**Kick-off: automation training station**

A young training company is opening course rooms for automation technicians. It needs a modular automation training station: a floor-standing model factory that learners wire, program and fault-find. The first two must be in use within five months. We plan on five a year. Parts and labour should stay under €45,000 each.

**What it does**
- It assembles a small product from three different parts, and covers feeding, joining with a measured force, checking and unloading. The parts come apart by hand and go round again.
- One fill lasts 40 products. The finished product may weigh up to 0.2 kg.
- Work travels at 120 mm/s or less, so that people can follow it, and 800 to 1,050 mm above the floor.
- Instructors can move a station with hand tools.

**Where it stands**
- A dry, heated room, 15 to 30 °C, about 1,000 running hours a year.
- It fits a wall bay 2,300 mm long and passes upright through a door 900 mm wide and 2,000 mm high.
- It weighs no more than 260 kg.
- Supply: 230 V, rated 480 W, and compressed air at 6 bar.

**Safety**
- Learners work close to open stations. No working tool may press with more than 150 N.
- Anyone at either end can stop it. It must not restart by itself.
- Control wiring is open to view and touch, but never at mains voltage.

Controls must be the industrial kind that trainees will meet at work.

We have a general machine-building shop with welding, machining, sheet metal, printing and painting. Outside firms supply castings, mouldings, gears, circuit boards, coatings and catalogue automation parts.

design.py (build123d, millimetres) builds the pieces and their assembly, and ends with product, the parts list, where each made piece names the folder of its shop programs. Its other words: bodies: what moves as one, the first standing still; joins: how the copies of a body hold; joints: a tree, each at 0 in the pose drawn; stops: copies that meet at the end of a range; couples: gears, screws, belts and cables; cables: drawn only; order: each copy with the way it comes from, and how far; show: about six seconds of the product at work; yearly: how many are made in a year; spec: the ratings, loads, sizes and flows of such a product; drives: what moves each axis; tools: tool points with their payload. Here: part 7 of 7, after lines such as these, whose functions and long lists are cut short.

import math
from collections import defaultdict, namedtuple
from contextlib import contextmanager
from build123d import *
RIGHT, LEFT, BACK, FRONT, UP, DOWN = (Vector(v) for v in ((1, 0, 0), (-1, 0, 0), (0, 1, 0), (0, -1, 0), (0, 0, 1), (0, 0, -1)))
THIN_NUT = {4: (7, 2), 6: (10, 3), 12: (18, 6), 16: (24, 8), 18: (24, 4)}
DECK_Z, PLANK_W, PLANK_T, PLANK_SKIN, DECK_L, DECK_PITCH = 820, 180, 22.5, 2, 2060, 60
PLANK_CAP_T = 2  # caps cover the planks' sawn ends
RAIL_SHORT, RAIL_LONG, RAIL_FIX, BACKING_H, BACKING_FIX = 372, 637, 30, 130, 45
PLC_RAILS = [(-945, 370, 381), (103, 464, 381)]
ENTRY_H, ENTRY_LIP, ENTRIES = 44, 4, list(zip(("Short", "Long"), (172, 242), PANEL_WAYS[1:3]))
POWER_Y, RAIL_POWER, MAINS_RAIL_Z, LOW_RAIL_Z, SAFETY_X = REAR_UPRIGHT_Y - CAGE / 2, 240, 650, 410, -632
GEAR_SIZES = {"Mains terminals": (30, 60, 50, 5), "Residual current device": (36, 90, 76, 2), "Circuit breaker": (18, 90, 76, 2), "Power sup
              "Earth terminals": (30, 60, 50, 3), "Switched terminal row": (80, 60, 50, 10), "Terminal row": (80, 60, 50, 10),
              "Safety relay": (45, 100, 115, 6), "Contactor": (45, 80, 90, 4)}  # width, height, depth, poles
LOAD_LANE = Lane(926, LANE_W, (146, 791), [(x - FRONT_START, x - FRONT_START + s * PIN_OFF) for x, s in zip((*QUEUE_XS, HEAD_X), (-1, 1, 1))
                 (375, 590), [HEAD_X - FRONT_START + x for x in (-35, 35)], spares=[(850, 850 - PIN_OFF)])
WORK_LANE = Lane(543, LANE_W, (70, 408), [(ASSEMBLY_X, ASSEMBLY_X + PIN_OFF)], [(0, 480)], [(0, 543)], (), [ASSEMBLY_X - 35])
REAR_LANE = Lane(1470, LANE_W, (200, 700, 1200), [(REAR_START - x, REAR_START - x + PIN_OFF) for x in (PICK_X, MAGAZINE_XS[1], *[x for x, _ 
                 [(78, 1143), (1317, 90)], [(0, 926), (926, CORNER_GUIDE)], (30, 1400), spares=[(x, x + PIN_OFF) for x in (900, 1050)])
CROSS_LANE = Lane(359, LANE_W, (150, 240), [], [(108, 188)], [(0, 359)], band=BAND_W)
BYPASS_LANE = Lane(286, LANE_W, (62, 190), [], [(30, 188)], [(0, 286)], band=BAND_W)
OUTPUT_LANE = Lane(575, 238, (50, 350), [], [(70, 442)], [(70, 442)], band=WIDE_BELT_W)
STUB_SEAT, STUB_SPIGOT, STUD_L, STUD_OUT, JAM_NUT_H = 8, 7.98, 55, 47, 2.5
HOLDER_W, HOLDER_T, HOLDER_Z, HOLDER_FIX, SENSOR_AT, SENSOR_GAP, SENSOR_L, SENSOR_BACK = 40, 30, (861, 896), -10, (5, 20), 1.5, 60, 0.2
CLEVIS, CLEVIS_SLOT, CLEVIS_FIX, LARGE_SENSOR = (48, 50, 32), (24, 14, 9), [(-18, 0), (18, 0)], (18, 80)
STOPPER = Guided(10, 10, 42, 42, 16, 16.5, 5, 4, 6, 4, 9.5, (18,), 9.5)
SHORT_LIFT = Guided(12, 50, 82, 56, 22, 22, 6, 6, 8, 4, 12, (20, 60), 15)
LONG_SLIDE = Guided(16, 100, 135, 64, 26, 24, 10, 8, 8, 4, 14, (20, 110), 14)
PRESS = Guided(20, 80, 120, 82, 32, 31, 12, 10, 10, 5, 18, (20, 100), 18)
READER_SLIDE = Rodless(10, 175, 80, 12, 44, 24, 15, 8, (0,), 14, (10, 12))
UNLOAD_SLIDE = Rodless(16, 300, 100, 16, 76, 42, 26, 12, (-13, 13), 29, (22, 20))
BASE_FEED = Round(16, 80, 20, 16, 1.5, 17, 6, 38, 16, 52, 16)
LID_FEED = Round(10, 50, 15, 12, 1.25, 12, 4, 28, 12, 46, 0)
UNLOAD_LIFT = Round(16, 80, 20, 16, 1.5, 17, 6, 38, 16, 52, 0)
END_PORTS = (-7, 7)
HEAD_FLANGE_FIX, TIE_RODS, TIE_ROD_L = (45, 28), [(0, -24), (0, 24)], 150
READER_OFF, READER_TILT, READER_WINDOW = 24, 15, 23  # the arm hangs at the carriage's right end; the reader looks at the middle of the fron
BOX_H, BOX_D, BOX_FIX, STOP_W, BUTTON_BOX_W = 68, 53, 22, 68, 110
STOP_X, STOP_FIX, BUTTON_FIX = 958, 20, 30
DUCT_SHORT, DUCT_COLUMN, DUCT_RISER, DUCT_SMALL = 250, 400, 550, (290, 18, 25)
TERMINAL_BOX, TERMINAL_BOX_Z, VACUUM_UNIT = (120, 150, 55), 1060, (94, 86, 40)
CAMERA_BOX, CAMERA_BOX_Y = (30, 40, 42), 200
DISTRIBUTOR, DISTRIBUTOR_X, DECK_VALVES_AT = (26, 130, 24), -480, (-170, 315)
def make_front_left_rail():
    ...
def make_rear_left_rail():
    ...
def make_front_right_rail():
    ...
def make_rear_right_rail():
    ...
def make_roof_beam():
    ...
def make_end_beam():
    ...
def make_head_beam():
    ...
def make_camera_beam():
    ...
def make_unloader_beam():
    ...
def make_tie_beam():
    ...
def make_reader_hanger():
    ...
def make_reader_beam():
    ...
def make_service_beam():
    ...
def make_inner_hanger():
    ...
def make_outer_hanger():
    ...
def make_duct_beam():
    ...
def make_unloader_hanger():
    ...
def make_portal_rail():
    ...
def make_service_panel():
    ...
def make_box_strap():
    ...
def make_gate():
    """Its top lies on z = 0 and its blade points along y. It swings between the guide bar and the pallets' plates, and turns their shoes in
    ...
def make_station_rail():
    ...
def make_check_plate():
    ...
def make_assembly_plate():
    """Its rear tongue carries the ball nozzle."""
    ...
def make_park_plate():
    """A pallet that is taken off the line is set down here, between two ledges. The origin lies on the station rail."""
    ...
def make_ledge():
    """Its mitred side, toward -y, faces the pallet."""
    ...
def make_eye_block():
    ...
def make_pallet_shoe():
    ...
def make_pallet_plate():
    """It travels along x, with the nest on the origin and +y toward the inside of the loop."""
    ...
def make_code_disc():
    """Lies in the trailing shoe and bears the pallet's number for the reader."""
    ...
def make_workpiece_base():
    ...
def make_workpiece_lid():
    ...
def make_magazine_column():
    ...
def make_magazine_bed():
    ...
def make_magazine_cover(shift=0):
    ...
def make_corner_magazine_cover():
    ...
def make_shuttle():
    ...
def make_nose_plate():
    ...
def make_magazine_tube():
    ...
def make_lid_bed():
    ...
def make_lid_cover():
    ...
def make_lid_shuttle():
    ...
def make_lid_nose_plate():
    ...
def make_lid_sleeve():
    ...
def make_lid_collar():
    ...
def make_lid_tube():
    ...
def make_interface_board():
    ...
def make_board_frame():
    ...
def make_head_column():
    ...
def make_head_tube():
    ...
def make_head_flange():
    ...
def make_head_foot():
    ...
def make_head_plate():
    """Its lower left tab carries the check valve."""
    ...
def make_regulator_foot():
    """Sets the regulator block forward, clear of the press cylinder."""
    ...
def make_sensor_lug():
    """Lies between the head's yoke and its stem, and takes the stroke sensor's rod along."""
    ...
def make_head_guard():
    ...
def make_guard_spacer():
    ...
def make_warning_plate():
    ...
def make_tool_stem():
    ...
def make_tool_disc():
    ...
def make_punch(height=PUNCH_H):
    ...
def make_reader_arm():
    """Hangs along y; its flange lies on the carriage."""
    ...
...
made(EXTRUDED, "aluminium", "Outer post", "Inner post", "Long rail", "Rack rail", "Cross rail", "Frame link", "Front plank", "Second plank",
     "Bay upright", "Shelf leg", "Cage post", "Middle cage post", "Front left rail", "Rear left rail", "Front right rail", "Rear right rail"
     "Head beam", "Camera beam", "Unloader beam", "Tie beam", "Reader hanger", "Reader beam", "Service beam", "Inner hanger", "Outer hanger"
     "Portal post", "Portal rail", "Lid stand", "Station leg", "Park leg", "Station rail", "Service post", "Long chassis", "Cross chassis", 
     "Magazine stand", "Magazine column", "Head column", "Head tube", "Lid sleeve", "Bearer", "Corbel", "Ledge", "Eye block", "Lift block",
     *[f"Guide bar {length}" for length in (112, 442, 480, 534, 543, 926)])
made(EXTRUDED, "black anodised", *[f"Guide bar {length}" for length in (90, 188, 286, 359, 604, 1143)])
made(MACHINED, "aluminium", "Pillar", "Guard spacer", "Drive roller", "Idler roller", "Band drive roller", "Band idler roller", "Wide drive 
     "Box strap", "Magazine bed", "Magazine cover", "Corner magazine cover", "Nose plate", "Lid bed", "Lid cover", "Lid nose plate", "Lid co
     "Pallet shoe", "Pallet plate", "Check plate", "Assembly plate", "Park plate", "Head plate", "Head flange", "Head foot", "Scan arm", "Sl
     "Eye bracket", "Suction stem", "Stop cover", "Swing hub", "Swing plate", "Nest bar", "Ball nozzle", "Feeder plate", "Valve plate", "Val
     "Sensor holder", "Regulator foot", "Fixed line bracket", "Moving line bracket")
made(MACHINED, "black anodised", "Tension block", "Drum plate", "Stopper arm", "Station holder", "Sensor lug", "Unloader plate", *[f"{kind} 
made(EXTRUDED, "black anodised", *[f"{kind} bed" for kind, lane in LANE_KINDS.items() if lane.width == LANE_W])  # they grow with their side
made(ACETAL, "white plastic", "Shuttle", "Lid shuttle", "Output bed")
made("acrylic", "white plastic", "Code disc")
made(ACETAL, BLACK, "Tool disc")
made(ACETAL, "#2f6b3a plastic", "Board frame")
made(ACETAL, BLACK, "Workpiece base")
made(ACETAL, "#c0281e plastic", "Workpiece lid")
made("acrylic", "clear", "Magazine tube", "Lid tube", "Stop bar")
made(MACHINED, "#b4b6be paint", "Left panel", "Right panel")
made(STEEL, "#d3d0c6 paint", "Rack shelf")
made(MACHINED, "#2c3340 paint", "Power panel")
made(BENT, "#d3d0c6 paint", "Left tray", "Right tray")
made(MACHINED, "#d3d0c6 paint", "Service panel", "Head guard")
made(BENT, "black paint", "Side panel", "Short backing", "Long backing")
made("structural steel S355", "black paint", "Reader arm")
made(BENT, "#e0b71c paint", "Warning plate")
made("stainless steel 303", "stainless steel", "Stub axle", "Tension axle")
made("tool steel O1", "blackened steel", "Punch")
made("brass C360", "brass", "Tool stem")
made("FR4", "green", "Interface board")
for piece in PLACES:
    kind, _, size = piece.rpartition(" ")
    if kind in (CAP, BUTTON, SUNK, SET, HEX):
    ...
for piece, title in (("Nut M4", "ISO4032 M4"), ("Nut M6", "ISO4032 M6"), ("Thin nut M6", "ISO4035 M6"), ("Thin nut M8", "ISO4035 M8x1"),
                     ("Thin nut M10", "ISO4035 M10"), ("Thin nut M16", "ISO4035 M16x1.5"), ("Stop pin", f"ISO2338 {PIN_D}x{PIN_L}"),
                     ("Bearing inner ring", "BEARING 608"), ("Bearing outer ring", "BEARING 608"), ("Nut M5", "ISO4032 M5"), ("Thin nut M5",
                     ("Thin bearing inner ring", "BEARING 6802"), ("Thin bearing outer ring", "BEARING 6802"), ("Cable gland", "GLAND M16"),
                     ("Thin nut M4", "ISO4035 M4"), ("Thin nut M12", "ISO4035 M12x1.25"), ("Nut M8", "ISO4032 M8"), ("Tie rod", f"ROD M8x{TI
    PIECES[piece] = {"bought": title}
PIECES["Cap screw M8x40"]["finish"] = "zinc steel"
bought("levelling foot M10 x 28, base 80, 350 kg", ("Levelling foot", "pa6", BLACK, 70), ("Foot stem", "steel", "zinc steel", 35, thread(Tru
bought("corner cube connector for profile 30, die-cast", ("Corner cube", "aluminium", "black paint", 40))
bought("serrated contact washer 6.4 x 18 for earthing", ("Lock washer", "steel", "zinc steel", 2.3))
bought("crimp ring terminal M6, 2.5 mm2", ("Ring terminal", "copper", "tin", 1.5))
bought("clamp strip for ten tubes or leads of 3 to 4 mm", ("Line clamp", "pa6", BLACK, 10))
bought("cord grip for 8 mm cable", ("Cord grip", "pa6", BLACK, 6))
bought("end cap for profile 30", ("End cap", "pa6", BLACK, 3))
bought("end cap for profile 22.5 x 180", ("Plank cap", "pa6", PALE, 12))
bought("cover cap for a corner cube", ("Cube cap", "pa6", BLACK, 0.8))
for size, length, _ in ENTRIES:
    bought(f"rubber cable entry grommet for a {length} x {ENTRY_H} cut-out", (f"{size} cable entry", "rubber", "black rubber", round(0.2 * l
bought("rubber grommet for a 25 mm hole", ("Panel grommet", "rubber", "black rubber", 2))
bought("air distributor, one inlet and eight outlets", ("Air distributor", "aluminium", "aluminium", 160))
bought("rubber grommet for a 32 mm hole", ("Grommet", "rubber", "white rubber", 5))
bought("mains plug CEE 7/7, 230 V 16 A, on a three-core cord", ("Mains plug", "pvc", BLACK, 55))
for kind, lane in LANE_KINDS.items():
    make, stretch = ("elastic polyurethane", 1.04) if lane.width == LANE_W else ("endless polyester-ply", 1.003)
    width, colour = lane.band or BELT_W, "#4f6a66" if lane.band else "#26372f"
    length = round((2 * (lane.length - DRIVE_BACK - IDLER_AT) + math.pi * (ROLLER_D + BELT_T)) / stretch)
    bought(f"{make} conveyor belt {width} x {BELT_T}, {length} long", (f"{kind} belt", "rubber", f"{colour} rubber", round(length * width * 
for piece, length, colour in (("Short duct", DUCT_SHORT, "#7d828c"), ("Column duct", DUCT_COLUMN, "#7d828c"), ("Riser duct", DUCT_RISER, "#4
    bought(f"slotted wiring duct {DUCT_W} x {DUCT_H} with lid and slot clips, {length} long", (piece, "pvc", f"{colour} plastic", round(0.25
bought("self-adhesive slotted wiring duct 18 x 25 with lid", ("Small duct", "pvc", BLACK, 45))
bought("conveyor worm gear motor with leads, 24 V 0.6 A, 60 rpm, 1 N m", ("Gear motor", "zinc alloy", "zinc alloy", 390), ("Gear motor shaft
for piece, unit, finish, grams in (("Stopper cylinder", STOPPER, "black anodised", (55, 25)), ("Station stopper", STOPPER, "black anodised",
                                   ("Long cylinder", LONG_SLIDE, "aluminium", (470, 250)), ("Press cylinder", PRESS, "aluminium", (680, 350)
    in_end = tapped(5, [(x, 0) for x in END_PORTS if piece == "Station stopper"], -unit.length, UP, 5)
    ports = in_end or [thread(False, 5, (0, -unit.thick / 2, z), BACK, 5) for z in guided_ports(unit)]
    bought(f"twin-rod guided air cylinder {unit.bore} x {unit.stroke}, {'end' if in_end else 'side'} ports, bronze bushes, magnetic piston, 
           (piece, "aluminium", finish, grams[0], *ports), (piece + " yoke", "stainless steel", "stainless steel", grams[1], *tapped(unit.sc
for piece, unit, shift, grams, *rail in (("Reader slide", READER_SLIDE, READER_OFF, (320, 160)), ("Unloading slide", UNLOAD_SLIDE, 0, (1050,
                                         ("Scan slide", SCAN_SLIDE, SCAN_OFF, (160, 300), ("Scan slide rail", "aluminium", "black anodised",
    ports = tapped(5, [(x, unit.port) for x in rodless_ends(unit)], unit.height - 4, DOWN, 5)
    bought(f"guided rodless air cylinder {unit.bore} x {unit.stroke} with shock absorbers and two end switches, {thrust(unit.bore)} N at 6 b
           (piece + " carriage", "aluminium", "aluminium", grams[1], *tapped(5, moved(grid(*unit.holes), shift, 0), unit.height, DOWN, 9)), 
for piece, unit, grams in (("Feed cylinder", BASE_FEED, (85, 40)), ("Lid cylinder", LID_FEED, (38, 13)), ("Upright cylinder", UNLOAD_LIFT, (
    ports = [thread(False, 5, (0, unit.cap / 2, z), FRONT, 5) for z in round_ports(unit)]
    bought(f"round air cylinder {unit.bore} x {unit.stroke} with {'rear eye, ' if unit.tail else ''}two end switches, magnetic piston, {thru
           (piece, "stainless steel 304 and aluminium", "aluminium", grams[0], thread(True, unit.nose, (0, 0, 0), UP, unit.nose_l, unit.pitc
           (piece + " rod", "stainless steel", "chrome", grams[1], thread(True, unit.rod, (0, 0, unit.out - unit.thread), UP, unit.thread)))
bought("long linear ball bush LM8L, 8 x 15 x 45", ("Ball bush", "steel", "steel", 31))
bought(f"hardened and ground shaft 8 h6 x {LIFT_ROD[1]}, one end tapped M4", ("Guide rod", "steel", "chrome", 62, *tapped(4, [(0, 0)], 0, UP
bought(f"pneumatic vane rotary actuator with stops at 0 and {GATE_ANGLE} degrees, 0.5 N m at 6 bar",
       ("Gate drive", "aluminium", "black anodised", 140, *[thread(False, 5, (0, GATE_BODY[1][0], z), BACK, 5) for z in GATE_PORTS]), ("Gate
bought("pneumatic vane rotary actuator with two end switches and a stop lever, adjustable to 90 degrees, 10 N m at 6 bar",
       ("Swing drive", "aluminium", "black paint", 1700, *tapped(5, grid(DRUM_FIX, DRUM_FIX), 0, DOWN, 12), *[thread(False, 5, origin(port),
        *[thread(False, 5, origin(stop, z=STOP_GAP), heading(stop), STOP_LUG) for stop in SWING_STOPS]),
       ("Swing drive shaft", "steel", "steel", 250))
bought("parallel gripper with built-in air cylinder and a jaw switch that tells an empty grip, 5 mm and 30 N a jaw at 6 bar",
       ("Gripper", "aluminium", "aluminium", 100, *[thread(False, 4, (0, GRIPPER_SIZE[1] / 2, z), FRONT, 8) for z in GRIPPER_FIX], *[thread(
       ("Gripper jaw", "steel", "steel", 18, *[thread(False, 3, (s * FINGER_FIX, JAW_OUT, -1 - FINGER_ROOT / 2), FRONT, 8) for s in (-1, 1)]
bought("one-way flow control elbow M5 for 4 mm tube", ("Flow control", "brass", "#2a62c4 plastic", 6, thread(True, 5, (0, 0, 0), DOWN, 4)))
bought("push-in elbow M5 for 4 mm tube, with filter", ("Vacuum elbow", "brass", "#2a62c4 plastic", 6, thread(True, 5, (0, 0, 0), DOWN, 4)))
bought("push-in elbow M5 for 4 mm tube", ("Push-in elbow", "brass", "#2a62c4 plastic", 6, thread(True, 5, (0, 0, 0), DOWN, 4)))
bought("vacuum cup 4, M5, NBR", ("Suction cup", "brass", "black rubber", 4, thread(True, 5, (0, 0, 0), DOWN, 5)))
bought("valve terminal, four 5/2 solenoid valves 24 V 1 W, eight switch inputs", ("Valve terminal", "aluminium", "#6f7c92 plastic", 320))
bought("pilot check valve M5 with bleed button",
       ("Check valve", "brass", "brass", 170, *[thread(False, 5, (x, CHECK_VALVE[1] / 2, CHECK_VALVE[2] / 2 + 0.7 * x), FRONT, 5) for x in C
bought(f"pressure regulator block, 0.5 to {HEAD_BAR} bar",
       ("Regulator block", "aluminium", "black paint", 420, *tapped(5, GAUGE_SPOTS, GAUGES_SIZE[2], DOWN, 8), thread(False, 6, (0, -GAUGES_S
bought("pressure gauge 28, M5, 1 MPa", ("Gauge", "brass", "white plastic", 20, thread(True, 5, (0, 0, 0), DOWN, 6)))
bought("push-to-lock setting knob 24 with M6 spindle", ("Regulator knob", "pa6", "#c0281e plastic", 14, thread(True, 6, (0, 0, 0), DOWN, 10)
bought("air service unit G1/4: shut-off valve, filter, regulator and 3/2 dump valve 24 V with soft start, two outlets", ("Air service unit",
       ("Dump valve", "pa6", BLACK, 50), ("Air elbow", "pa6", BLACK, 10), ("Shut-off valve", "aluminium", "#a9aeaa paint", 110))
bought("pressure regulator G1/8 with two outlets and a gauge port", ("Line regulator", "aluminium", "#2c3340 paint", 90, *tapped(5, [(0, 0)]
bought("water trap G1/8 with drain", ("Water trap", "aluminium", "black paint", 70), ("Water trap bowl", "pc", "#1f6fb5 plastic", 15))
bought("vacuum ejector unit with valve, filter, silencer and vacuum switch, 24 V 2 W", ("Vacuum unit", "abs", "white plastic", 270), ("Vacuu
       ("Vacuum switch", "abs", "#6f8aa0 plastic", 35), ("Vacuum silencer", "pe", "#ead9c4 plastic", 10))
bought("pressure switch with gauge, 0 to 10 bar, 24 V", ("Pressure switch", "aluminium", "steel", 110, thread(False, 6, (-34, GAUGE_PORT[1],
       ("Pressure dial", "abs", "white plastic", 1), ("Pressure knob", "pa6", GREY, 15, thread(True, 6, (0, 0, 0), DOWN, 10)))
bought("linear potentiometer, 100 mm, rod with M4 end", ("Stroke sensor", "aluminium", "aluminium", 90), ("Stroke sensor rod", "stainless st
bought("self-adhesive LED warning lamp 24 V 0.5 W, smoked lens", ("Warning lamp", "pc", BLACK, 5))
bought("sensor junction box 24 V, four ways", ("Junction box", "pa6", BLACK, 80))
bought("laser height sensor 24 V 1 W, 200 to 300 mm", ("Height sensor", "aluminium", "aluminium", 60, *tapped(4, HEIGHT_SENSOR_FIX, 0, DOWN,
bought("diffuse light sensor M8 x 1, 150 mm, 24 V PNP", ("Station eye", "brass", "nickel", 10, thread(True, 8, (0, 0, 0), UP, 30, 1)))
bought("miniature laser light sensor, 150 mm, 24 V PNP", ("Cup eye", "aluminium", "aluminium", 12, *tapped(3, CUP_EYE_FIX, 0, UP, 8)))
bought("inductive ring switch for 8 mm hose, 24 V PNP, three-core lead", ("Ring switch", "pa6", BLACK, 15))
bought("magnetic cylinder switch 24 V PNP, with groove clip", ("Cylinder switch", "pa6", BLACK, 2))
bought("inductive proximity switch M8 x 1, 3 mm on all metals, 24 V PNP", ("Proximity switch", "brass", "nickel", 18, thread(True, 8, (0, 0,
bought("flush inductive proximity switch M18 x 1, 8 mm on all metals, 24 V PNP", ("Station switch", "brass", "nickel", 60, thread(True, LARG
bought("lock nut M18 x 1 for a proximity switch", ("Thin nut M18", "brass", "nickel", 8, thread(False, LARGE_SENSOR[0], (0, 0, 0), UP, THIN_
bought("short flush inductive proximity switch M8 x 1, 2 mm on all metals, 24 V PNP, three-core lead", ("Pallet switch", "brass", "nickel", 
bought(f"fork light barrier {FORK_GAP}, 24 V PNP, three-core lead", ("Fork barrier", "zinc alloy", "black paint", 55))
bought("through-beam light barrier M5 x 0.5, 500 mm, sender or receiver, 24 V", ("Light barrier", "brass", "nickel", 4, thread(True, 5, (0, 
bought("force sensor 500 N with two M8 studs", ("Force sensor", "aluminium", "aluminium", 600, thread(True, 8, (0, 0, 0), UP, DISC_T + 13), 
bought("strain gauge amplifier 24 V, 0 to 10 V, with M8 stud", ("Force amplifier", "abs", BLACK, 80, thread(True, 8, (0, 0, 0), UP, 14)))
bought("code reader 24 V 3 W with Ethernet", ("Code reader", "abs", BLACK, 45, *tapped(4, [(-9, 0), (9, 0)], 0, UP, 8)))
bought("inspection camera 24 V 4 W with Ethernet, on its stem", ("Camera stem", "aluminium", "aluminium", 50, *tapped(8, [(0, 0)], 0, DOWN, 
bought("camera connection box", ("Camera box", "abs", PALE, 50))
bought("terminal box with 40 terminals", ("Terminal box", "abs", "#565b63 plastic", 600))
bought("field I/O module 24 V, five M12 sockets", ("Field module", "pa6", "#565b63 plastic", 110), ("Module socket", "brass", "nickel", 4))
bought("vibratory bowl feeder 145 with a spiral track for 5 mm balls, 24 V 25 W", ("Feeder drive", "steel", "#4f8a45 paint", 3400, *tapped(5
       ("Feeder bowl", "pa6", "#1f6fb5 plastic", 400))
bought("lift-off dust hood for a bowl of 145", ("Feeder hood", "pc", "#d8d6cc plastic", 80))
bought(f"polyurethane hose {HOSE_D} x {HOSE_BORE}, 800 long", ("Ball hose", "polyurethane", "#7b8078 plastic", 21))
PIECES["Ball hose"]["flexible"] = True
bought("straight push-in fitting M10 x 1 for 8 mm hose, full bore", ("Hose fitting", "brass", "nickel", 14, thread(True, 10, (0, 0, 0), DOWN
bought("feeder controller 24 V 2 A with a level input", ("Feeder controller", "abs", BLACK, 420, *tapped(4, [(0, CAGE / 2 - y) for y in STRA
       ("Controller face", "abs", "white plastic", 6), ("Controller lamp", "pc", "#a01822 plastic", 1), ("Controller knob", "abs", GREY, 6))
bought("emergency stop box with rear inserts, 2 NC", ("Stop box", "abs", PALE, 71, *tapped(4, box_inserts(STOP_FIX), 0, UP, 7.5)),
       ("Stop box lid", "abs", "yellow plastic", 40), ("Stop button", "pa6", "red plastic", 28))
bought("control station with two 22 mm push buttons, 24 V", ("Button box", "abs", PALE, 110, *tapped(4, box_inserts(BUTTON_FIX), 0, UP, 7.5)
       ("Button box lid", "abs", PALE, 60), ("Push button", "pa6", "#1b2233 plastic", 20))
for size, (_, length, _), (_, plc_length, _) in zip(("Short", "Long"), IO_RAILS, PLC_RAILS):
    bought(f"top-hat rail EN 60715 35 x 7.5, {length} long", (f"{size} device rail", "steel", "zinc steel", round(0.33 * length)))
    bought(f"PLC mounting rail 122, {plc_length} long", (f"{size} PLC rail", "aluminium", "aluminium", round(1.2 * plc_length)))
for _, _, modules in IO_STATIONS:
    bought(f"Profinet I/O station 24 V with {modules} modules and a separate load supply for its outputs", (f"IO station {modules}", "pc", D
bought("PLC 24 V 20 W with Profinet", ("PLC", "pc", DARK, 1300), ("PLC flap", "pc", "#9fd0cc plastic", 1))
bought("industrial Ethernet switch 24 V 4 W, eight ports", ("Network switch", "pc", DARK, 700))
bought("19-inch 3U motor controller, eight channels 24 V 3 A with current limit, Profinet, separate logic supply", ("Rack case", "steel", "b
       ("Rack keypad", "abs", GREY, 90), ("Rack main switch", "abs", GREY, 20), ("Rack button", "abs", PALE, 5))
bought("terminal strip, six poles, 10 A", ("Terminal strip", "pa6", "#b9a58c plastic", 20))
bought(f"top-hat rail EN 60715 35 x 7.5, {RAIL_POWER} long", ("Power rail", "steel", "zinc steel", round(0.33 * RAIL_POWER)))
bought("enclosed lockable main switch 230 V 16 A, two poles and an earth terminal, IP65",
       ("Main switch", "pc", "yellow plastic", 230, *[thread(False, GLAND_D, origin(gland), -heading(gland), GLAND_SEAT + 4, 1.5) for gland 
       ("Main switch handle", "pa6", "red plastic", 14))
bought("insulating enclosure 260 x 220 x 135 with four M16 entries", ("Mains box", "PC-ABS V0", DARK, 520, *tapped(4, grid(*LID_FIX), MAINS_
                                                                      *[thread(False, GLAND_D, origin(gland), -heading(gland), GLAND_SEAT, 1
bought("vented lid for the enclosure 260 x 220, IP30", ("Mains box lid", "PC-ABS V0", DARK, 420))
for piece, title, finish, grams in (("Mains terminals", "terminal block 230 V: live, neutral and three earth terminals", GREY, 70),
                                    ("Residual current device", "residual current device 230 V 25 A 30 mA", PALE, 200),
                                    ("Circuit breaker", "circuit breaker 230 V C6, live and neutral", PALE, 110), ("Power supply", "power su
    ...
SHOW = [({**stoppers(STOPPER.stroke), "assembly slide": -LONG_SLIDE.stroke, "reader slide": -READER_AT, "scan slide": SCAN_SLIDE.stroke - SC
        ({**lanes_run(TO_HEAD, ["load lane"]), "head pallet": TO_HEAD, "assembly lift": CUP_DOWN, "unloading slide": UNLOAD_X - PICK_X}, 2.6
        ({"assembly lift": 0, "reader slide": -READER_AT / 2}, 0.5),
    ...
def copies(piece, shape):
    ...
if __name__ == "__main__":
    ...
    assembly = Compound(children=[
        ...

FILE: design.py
        *copies("Gate", make_gate()),  # Gate
        *copies("Station rail", make_station_rail()),  # Station rail
        *copies("Check plate", make_check_plate()),  # Check plate
        *copies("Assembly plate", make_assembly_plate()),  # Assembly plate
        *copies("Park plate", make_park_plate()),  # Park plate
        *copies("Ledge", make_ledge()),  # Ledge
        *copies("Eye block", make_eye_block()),  # Eye block
        *copies("Pallet shoe", make_pallet_shoe()),  # Pallet shoe
        *copies("Pallet plate", make_pallet_plate()),  # Pallet plate
        *copies("Code disc", make_code_disc()),  # Code disc
        *copies("Workpiece base", make_workpiece_base()),  # Workpiece base
        *copies("Workpiece lid", make_workpiece_lid()),  # Workpiece lid
        *copies("Nose plate", make_nose_plate()),  # Nose plate
        *copies("Shuttle", make_shuttle()),  # Shuttle
        *copies("Corner magazine cover", make_corner_magazine_cover()),  # Corner magazine cover
        *copies("Magazine column", make_magazine_column()),  # Magazine column
        *copies("Magazine tube", make_magazine_tube()),  # Magazine tube
        *copies("Board frame", make_board_frame()),  # Board frame
        *copies("Interface board", make_interface_board()),  # Interface board
        *copies("Magazine bed", make_magazine_bed()),  # Magazine bed
        *copies("Magazine cover", make_magazine_cover()),  # Magazine cover
        *copies("Lid bed", make_lid_bed()),  # Lid bed
        *copies("Lid nose plate", make_lid_nose_plate()),  # Lid nose plate
        *copies("Lid shuttle", make_lid_shuttle()),  # Lid shuttle
        *copies("Lid cover", make_lid_cover()),  # Lid cover
        *copies("Lid sleeve", make_lid_sleeve()),  # Lid sleeve
        *copies("Lid collar", make_lid_collar()),  # Lid collar
        *copies("Lid tube", make_lid_tube()),  # Lid tube
        *copies("Service panel", make_service_panel()),  # Service panel
        *copies("Portal rail", make_portal_rail()),  # Portal rail
        *copies("Valve plate", make_valve_plate()),  # Valve plate
        *copies("Valve adapter", make_valve_adapter()),  # Valve adapter
        *copies("Reader beam", make_reader_beam()),  # Reader beam
        *copies("Service beam", make_service_beam()),  # Service beam
        *copies("Front left rail", make_front_left_rail()),  # Front left rail
        *copies("Head beam", make_head_beam()),  # Head beam
        *copies("Rear left rail", make_rear_left_rail()),  # Rear left rail
        *copies("End beam", make_end_beam()),  # End beam
        *copies("Roof beam", make_roof_beam()),  # Roof beam
        *copies("Tie beam", make_tie_beam()),  # Tie beam

        *copies("Reader hanger", make_reader_hanger()),  # Reader hanger
        *copies("Head column", make_head_column()),  # Head column
        *copies("Head foot", make_head_foot()),  # Head foot
        *copies("Head tube", make_head_tube()),  # Head tube
        *copies("Head flange", make_head_flange()),  # Head flange
        *copies("Front right rail", make_front_right_rail()),  # Front right rail
        *copies("Camera beam", make_camera_beam()),  # Camera beam
        *copies("Unloader beam", make_unloader_beam()),  # Unloader beam
        *copies("Rear right rail", make_rear_right_rail()),  # Rear right rail
        *copies("Unloader hanger", make_unloader_hanger()),  # Unloader hanger
        *copies("Inner hanger", make_inner_hanger()),  # Inner hanger
        *copies("Outer hanger", make_outer_hanger()),  # Outer hanger
        *copies("Duct beam", make_duct_beam()),  # Duct beam
        *copies("Head plate", make_head_plate()),  # Head plate
        *copies("Sensor lug", make_sensor_lug()),  # Sensor lug
        *copies("Regulator foot", make_regulator_foot()),  # Regulator foot
        *copies("Tool stem", make_tool_stem()),  # Tool stem
        *copies("Tool disc", make_tool_disc()),  # Tool disc
        *copies("Punch", make_punch()),  # Punch
        *copies("Guard spacer", make_guard_spacer()),  # Guard spacer
        *copies("Head guard", make_head_guard()),  # Head guard
        *copies("Warning plate", make_warning_plate()),  # Warning plate
        *copies("Reader arm", make_reader_arm()),  # Reader arm
        *copies("Scan arm", make_scan_arm()),  # Scan arm
        *copies("Slide bracket", make_slide_bracket()),  # Slide bracket
        *copies("Lift adapter", make_lift_adapter()),  # Lift adapter
        *copies("Eye bracket", make_eye_bracket()),  # Eye bracket
        *copies("Suction stem", make_suction_stem()),  # Suction stem
        *copies("Corbel", make_corbel()),  # Corbel
        *copies("Drum plate", make_drum_plate()),  # Drum plate
        *copies("Stop cover", make_stop_cover()),  # Stop cover
        *copies("Swing plate", make_swing_plate()),  # Swing plate
        *copies("Swing hub", make_swing_hub()),  # Swing hub
        *copies("Nest bar", make_nest_bar()),  # Nest bar
        *copies("Ball nozzle", make_ball_nozzle()),  # Ball nozzle
        *copies("Feeder plate", make_feeder_plate()),  # Feeder plate
        *copies("Unloader plate", make_unloader_plate()),  # Unloader plate
        *copies("Lift block", make_lift_block()),  # Lift block
        *copies("Quill", make_quill()),  # Quill
        *copies("Finger", make_finger()),  # Finger
        *copies("Fixed line bracket", make_fixed_line_bracket()),  # Fixed line bracket
        *copies("Moving line bracket", make_moving_line_bracket()),  # Moving line bracket
        *copies("Box strap", make_box_strap()),  # Box strap
        *copies("Levelling foot", make_levelling_foot()),  # Levelling foot
        *copies("Foot stem", make_foot_stem()),  # Foot stem
        *copies("Panel grommet", make_panel_grommet()),  # Panel grommet
        *copies("Short cable entry", make_cable_entry(ENTRIES[0][1])),  # Short cable entry
        *copies("Long cable entry", make_cable_entry(ENTRIES[1][1])),  # Long cable entry
        *copies("Short device rail", make_device_rail(RAIL_SHORT)),  # Short device rail
        *copies("Long device rail", make_device_rail(RAIL_LONG)),  # Long device rail
        *copies("IO station 14", make_io_station(14)),  # IO station 14
        *copies("IO modules 14", make_io_modules(14)),  # IO modules 14
        *copies("IO station 16", make_io_station(16)),  # IO station 16
        *copies("IO modules 16", make_io_modules(16)),  # IO modules 16
        *copies("IO station 18", make_io_station(18)),  # IO station 18
        *copies("IO modules 18", make_io_modules(18)),  # IO modules 18
        *copies("IO station 13", make_io_station(13)),  # IO station 13
        *copies("IO modules 13", make_io_modules(13)),  # IO modules 13
        *copies("Short PLC rail", make_plc_rail(PLC_RAILS[0][1])),  # Short PLC rail
        *copies("PLC", make_plc()),  # PLC
        *copies("PLC flap", make_plc_flap()),  # PLC flap
        *copies("Long PLC rail", make_plc_rail(PLC_RAILS[1][1])),  # Long PLC rail
        *copies("Network switch", make_network_switch()),  # Network switch
        *copies("Rack case", make_rack_case()),  # Rack case
        *copies("Rack keypad", make_rack_keypad()),  # Rack keypad
        *copies("Rack main switch", make_rack_switch(32, 82)),  # Rack main switch
        *copies("Rack button", make_rack_switch(16, 42)),  # Rack button
        *copies("Terminal strip", make_terminal_strip()),  # Terminal strip
        *copies("Cord grip", make_cord_grip()),  # Cord grip
        *copies("Lock washer", make_lock_washer()),  # Lock washer
        *copies("Ring terminal", make_ring_terminal()),  # Ring terminal
        *copies("Cable gland", make_cable_gland()),  # Cable gland
        *copies("Mains box", make_mains_box()),  # Mains box
        *copies("Mains box lid", make_mains_box_lid()),  # Mains box lid
        *copies("Main switch", make_main_switch()),  # Main switch
        *copies("Main switch handle", make_main_switch_handle()),  # Main switch handle
        *copies("Power rail", make_device_rail(RAIL_POWER)),  # Power rail
        *copies("Mains terminals", make_rail_device(*GEAR_SIZES["Mains terminals"])),  # Mains terminals
        *copies("Residual current device", make_rail_device(*GEAR_SIZES["Residual current device"])),  # Residual current device
        *copies("Circuit breaker", make_rail_device(*GEAR_SIZES["Circuit breaker"])),  # Circuit breaker
        *copies("Power supply", make_rail_device(*GEAR_SIZES["Power supply"])),  # Power supply
        *copies("Earth terminals", make_rail_device(*GEAR_SIZES["Earth terminals"])),  # Earth terminals
        *copies("Switched terminal row", make_rail_device(*GEAR_SIZES["Switched terminal row"])),  # Switched terminal row
        *copies("Terminal row", make_rail_device(*GEAR_SIZES["Terminal row"])),  # Terminal row
        *copies("Safety relay", make_rail_device(*GEAR_SIZES["Safety relay"])),  # Safety relay
        *copies("Contactor", make_rail_device(*GEAR_SIZES["Contactor"])),  # Contactor
        *copies("Grommet", make_grommet()),  # Grommet
        *copies("Plank cap", make_plank_cap()),  # Plank cap
        *copies("Stopper cylinder", make_guided_body(STOPPER)),  # Stopper cylinder
        *copies("Stopper cylinder yoke", make_guided_yoke(STOPPER)),  # Stopper cylinder yoke
        *copies("Station stopper", make_guided_body(STOPPER, END_PORTS)),  # Station stopper
        *copies("Station stopper yoke", make_guided_yoke(STOPPER)),  # Station stopper yoke
        *copies("Gate drive", make_gate_drive()),  # Gate drive
        *copies("Gate drive shaft", make_gate_shaft()),  # Gate drive shaft
        *copies("Flow control", make_flow_control()),  # Flow control
        *copies("Stop pin", make_stop_pin()),  # Stop pin
        *copies("Gear motor", make_gear_motor()),  # Gear motor
        *copies("Gear motor shaft", make_gear_motor_shaft()),  # Gear motor shaft
        *copies("Bearing outer ring", make_bearing_outer_ring()),  # Bearing outer ring
        *copies("Bearing inner ring", make_bearing_inner_ring()),  # Bearing inner ring
        *copies("Thin bearing outer ring", make_thin_bearing_outer_ring()),  # Thin bearing outer ring
        *copies("Thin bearing inner ring", make_thin_bearing_inner_ring()),  # Thin bearing inner ring
        *copies("Load belt", make_belt(LOAD_LANE)),  # Load belt
        *copies("Work belt", make_belt(WORK_LANE)),  # Work belt
        *copies("Cross belt", make_belt(CROSS_LANE)),  # Cross belt
        *copies("Return belt", make_belt(REAR_LANE)),  # Return belt
        *copies("Bypass belt", make_belt(BYPASS_LANE)),  # Bypass belt
        *copies("Output belt", make_belt(OUTPUT_LANE)),  # Output belt
        *copies("Proximity switch", make_barrel_sensor(8, SENSOR_L)),  # Proximity switch
        *copies("Station eye", make_barrel_sensor(8)),  # Station eye
        *copies("Station switch", make_barrel_sensor(*LARGE_SENSOR)),  # Station switch
        *copies("Pallet switch", make_pallet_switch()),  # Pallet switch
        *copies("Fork barrier", make_fork_barrier()),  # Fork barrier
        *copies("End cap", make_end_cap()),  # End cap
        *copies("Light barrier", make_barrel_sensor(5)),  # Light barrier
        *copies("Feed cylinder", make_round_cylinder(BASE_FEED)),  # Feed cylinder
        *copies("Feed cylinder rod", make_piston_rod(BASE_FEED)),  # Feed cylinder rod
        *copies("Lid cylinder", make_round_cylinder(LID_FEED)),  # Lid cylinder
        *copies("Lid cylinder rod", make_piston_rod(LID_FEED)),  # Lid cylinder rod
        *copies("Upright cylinder", make_round_cylinder(UNLOAD_LIFT)),  # Upright cylinder
        *copies("Upright cylinder rod", make_piston_rod(UNLOAD_LIFT)),  # Upright cylinder rod
        *copies("Ball bush", make_ball_bush()),  # Ball bush
        *copies("Guide rod", make_guide_rod()),  # Guide rod
        *copies("Column duct", make_duct(DUCT_COLUMN)),  # Column duct
        *copies("Valve terminal", make_valve_terminal()),  # Valve terminal
        *copies("Vacuum unit", make_vacuum_unit()),  # Vacuum unit
        *copies("Vacuum filter", make_vacuum_filter()),  # Vacuum filter
        *copies("Vacuum switch", make_vacuum_switch()),  # Vacuum switch
        *copies("Vacuum silencer", make_knob(18, 55)),  # Vacuum silencer
        *copies("Line regulator", make_line_regulator()),  # Line regulator
        *copies("Water trap", make_water_trap()),  # Water trap
        *copies("Water trap bowl", make_water_trap_bowl()),  # Water trap bowl
        *copies("Small duct", make_duct(*DUCT_SMALL)),  # Small duct
        *copies("Corner cube", make_corner_cube()),  # Corner cube
        *copies("Cube cap", make_cube_cap()),  # Cube cap
        *copies("Press cylinder", make_guided_body(PRESS)),  # Press cylinder
        *copies("Press cylinder yoke", make_guided_yoke(PRESS)),  # Press cylinder yoke
        *copies("Cylinder switch", make_cylinder_switch()),  # Cylinder switch
        *copies("Force sensor", make_force_sensor()),  # Force sensor
        *copies("Stroke sensor", make_stroke_sensor()),  # Stroke sensor
        *copies("Stroke sensor rod", make_stroke_sensor_rod()),  # Stroke sensor rod
        *copies("Check valve", make_check_valve()),  # Check valve
        *copies("Push-in elbow", make_flow_control()),  # Push-in elbow
        *copies("Warning lamp", make_warning_lamp()),  # Warning lamp
        *copies("Junction box", make_junction_box()),  # Junction box
        *copies("Regulator block", make_regulator_block()),  # Regulator block
        *copies("Regulator knob", make_regulator_knob()),  # Regulator knob
        *copies("Gauge", make_gauge()),  # Gauge
        *copies("Force amplifier", make_amplifier()),  # Force amplifier
        *copies("Reader slide", make_rodless_frame(READER_SLIDE)),  # Reader slide
        *copies("Reader slide carriage", make_rodless_carriage(READER_SLIDE, READER_OFF)),  # Reader slide carriage
        *copies("Code reader", make_code_reader()),  # Code reader
        *copies("Long cylinder", make_guided_body(LONG_SLIDE)),  # Long cylinder
        *copies("Long cylinder yoke", make_guided_yoke(LONG_SLIDE)),  # Long cylinder yoke
        *copies("Lift cylinder", make_guided_body(SHORT_LIFT)),  # Lift cylinder
        *copies("Lift cylinder yoke", make_guided_yoke(SHORT_LIFT)),  # Lift cylinder yoke
        *copies("Suction cup", make_suction_cup()),  # Suction cup
        *copies("Cup eye", make_cup_eye()),  # Cup eye
        *copies("Vacuum elbow", make_flow_control()),  # Vacuum elbow
        *copies("Swing drive", make_swing_drive()),  # Swing drive
        *copies("Swing drive shaft", make_swing_shaft()),  # Swing drive shaft
        *copies("Feeder drive", make_feeder_drive()),  # Feeder drive
        *copies("Feeder bowl", make_feeder_bowl()),  # Feeder bowl
        *copies("Feeder hood", make_feeder_hood()),  # Feeder hood
        *copies("Ball hose", make_ball_hose()),  # Ball hose
        *copies("Hose fitting", make_hose_fitting()),  # Hose fitting
        *copies("Ring switch", make_ring_switch()),  # Ring switch
        *copies("Ball", make_ball()),  # Ball
        *copies("Terminal box", make_flanged_box(*TERMINAL_BOX, 5)),  # Terminal box
        *copies("Unloading slide", make_rodless_frame(UNLOAD_SLIDE)),  # Unloading slide
        *copies("Unloading slide carriage", make_rodless_carriage(UNLOAD_SLIDE)),  # Unloading slide carriage
        *copies("Gripper", make_gripper()),  # Gripper
        *copies("Gripper jaw", make_gripper_jaw()),  # Gripper jaw
        *copies("Line clamp", make_line_clamp()),  # Line clamp
        *copies("Stop box", make_box_base(STOP_W, STOP_FIX)),  # Stop box
        *copies("Stop box lid", make_box_lid(STOP_W)),  # Stop box lid
        *copies("Stop button", make_stop_button()),  # Stop button
        *copies("Button box", make_box_base(BUTTON_BOX_W, BUTTON_FIX)),  # Button box
        *copies("Button box lid", make_box_lid(BUTTON_BOX_W)),  # Button box lid
        *copies("Push button", make_push_button()),  # Push button
        *copies("Feeder controller", make_feeder_controller()),  # Feeder controller
        *copies("Controller face", make_controller_face()),  # Controller face
        *copies("Controller lamp", make_knob(14, 6)),  # Controller lamp
        *copies("Controller knob", make_knob(26, 16)),  # Controller knob
        *copies("Short duct", make_duct(DUCT_SHORT)),  # Short duct
        *copies("Riser duct", make_duct(DUCT_RISER)),  # Riser duct
        *copies("Camera stem", make_camera_stem()),  # Camera stem
        *copies("Camera", make_camera()),  # Camera
        *copies("Camera box", make_flanged_box(*CAMERA_BOX, 5)),  # Camera box
        *copies("Scan slide", make_scan_frame()),  # Scan slide
        *copies("Scan slide rail", make_scan_rail()),  # Scan slide rail
        *copies("Scan slide carriage", make_scan_carriage()),  # Scan slide carriage
        *copies("Height sensor", make_height_sensor()),  # Height sensor
        *copies("Air distributor", make_flanged_box(*DISTRIBUTOR, 5)),  # Air distributor
        *copies("Air service unit", make_air_service_unit()),  # Air service unit
        *copies("Dump valve", make_dump_valve()),  # Dump valve
        *copies("Air elbow", make_air_elbow()),  # Air elbow
        *copies("Shut-off valve", make_shut_off_valve()),  # Shut-off valve
        *copies("Pressure switch", make_pressure_switch()),  # Pressure switch
        *copies("Pressure dial", make_pressure_dial()),  # Pressure dial
        *copies("Pressure knob", make_pressure_knob()),  # Pressure knob
        *copies("Field module", make_field_module()),  # Field module
        *copies("Module socket", make_module_socket()),  # Module socket
        *copies("Mains plug", make_mains_plug()),  # Mains plug
        *copies("Button screw M3x10", make_button_screw(3, 10)),  # Button screw M3x10
        *copies("Button screw M4x6", make_button_screw(4, 6)),  # Button screw M4x6
        *copies("Button screw M4x8", make_button_screw(4, 8)),  # Button screw M4x8
        *copies("Button screw M4x10", make_button_screw(4, 10)),  # Button screw M4x10
        *copies("Button screw M4x12", make_button_screw(4, 12)),  # Button screw M4x12
        *copies("Button screw M4x16", make_button_screw(4, 16)),  # Button screw M4x16
        *copies("Button screw M5x10", make_button_screw(5, 10)),  # Button screw M5x10
        *copies("Button screw M5x12", make_button_screw(5, 12)),  # Button screw M5x12
        *copies("Button screw M5x25", make_button_screw(5, 25)),  # Button screw M5x25
        *copies("Button screw M5x30", make_button_screw(5, 30)),  # Button screw M5x30
        *copies("Button screw M5x40", make_button_screw(5, 40)),  # Button screw M5x40
        *copies("Button screw M5x45", make_button_screw(5, 45)),  # Button screw M5x45
        *copies("Button screw M6x10", make_button_screw(6, 10)),  # Button screw M6x10
        *copies("Button screw M6x12", make_button_screw(6, 12)),  # Button screw M6x12
        *copies("Button screw M6x20", make_button_screw(6, 20)),  # Button screw M6x20
        *copies("Button screw M6x40", make_button_screw(6, 40)),  # Button screw M6x40
        *copies("Button screw M8x20", make_button_screw(8, 20)),  # Button screw M8x20
        *copies("Button screw M10x25", make_button_screw(10, 25)),  # Button screw M10x25
        *copies("Cap screw M3x18", make_cap_screw(3, 18)),  # Cap screw M3x18
        *copies("Cap screw M3x30", make_cap_screw(3, 30)),  # Cap screw M3x30
        *copies("Cap screw M4x12", make_cap_screw(4, 12)),  # Cap screw M4x12
        *copies("Cap screw M4x16", make_cap_screw(4, 16)),  # Cap screw M4x16
        *copies("Cap screw M4x20", make_cap_screw(4, 20)),  # Cap screw M4x20
        *copies("Cap screw M4x22", make_cap_screw(4, 22)),  # Cap screw M4x22
        *copies("Cap screw M4x30", make_cap_screw(4, 30)),  # Cap screw M4x30
        *copies("Cap screw M4x35", make_cap_screw(4, 35)),  # Cap screw M4x35
        *copies("Cap screw M4x40", make_cap_screw(4, 40)),  # Cap screw M4x40
        *copies("Cap screw M5x16", make_cap_screw(5, 16)),  # Cap screw M5x16
        *copies("Cap screw M5x20", make_cap_screw(5, 20)),  # Cap screw M5x20
        *copies("Cap screw M5x40", make_cap_screw(5, 40)),  # Cap screw M5x40
        *copies("Cap screw M6x65", make_cap_screw(6, 65)),  # Cap screw M6x65
        *copies("Cap screw M8x30", make_cap_screw(8, 30)),  # Cap screw M8x30
        *copies("Cap screw M8x40", make_cap_screw(8, 40)),  # Cap screw M8x40
        *copies("Countersunk screw M5x16", make_countersunk_screw(5, 16)),  # Countersunk screw M5x16
        *copies("Countersunk screw M8x25", make_countersunk_screw(8, 25)),  # Countersunk screw M8x25
        *copies("Countersunk screw M8x35", make_countersunk_screw(8, 35)),  # Countersunk screw M8x35
        *copies("Hammer nut 8 M4", make_hammer_nut(8, 4)),  # Hammer nut 8 M4
        *copies("Hammer nut 8 M5", make_hammer_nut(8, 5)),  # Hammer nut 8 M5
        *copies("Hammer nut 8 M6", make_hammer_nut(8, 6)),  # Hammer nut 8 M6
        *copies("Hammer nut 10 M6", make_hammer_nut(10, 6)),  # Hammer nut 10 M6
        *copies("Hex bolt M6x80", make_hex_bolt(6, 80)),  # Hex bolt M6x80
        *copies("Nut M4", make_nut(4, 7, 3.2)),  # Nut M4
        *copies("Nut M5", make_nut(5, 8, 4.7)),  # Nut M5
        *copies("Nut M6", make_nut(6, 10, 5.2)),  # Nut M6
        *copies("Nut M8", make_nut(8, 13, 6.8)),  # Nut M8
        *copies("Set screw M4x4", make_set_screw(4, 4)),  # Set screw M4x4
        *copies("Set screw M4x6", make_set_screw(4, 6)),  # Set screw M4x6
        *copies("Set screw M4x10", make_set_screw(4, 10)),  # Set screw M4x10
        *copies("Set screw M5x8", make_set_screw(5, 8)),  # Set screw M5x8
        *copies("Set screw M5x20", make_set_screw(5, 20)),  # Set screw M5x20
        *copies("Stud", make_stud(5, STUD_L)),  # Stud
        *copies("Tie rod", make_stud(8, TIE_ROD_L)),  # Tie rod
        *copies("Thin nut M4", make_nut(4, *THIN_NUT[4])),  # Thin nut M4
        *copies("Thin nut M5", make_nut(5, 8, JAM_NUT_H)),  # Thin nut M5
        *copies("Thin nut M6", make_nut(6, *THIN_NUT[6])),  # Thin nut M6
        *copies("Thin nut M8", make_nut(8, 13, 4)),  # Thin nut M8
        *copies("Thin nut M10", make_nut(10, 16, 5)),  # Thin nut M10
        *copies("Thin nut M12", make_nut(12, *THIN_NUT[12])),  # Thin nut M12
        *copies("Thin nut M16", make_nut(16, *THIN_NUT[16])),  # Thin nut M16
        *copies("Thin nut M18", make_nut(18, *THIN_NUT[18])),  # Thin nut M18
    ])

product = {
    "name": "Modular automation training plant",
    "yearly": 5,

    "pieces": PIECES,
    "bodies": dict(BODIES),
    "joins": JOINS,
    "joints": JOINTS,
    "stops": STOPS,
    "couples": COUPLES,
    "drives": DRIVES,  # one piston moves both jaws together
    "tools": TOOLS,
    # Mains, 230 V 2.5 A: three-core cord, main switch, then in the mains box its terminals, 30 mA residual current device, C6 breaker and two 24 V 10 A supplies.
    # Earth: the cord's third core runs through the main switch's earth terminal to the mains terminals, and from there to both supplies and the earth terminals.
    #   These have a wire each to the power panel's stud, an upright and the base frame.
    # Outside the mains box every lead but the earth wires is a sheathed cable that carries both poles, and the signal where there is one.
    # Control rail, 24 V 5 A, right supply, fused in the terminal row: two PLCs, the Ethernet switch, logic and inputs of four I/O stations, the safety relay,
    #   and through the shelf's strips the rack controller's logic. Profinet joins PLCs, stations and rack controller; reader and camera have Ethernet leads to the switch.
    #   Lane and pallet switches, station eyes, light barrier, pressure switch: deck field modules, then multicores to the I/O stations.
    #   End switches, jaw switch, cup eye, lower ring switch, base magazines' barriers: the portal's valve terminals on the right, interface boards on the left.
    #   Lid magazines' end switches, barriers and pallet switches: the risers' valve terminals, each with a multicore to the fourth I/O station.
    #   Force sensor: amplifier, then the fourth board. Head's end switches, stroke sensor and warning lamp: junction box, then the fourth board.
    #   Reader, its end switches and the height sensor: cage field module; camera and right buttons: camera box; both go on to the terminal box. Three left buttons: second board.
    # Actuator rail, 24 V 8 A, left supply, through two contactors in series, fused in the switched terminal row. Either stop button opens both channels of the safety relay,
    #   which drops both contactors and tells the first I/O station. It closes again only when both mirror contacts are shut and the fourth left button, the reset, is pressed.
    #   Seven gear motors, 0.6 A each (1.2 A peak): a channel of the rack controller and a 0.34 mm2 lead each; they start in turn. The worms hold, so there are no brakes.
    #   Twenty-four valve coils and the ejector, 1.1 A: I/O outputs through the interface boards, the terminal box or a multicore; each station's outputs have their own lead from this rail.
    #   Bowl feeder, 1 A: its controller, straight from this rail, with the upper ring switch. Dump valve, 0.1 A, straight from this rail: it vents the air when the rail falls, and fills softly.
    "cables": CABLES,
    "order": STEPS[0],
    "show": [{"move": move, "seconds": seconds} for move, seconds in SHOW],
    "spec": {"grams": 200000, "size": [DECK_L + 2 * PLANK_CAP_T, None, None], "volts": 230, "watts": 480,
             # the vacuum through the suction stem; all other air runs in bought tubes and units
             "flows": [{"of": "air", "bar": 0.7, "in": listed(Vector(TOOLS[1]["at"]) + UP * 5), "out": listed(origin(PORTS["vacuum"][0][1], -2)), "bore": 2}]},
}
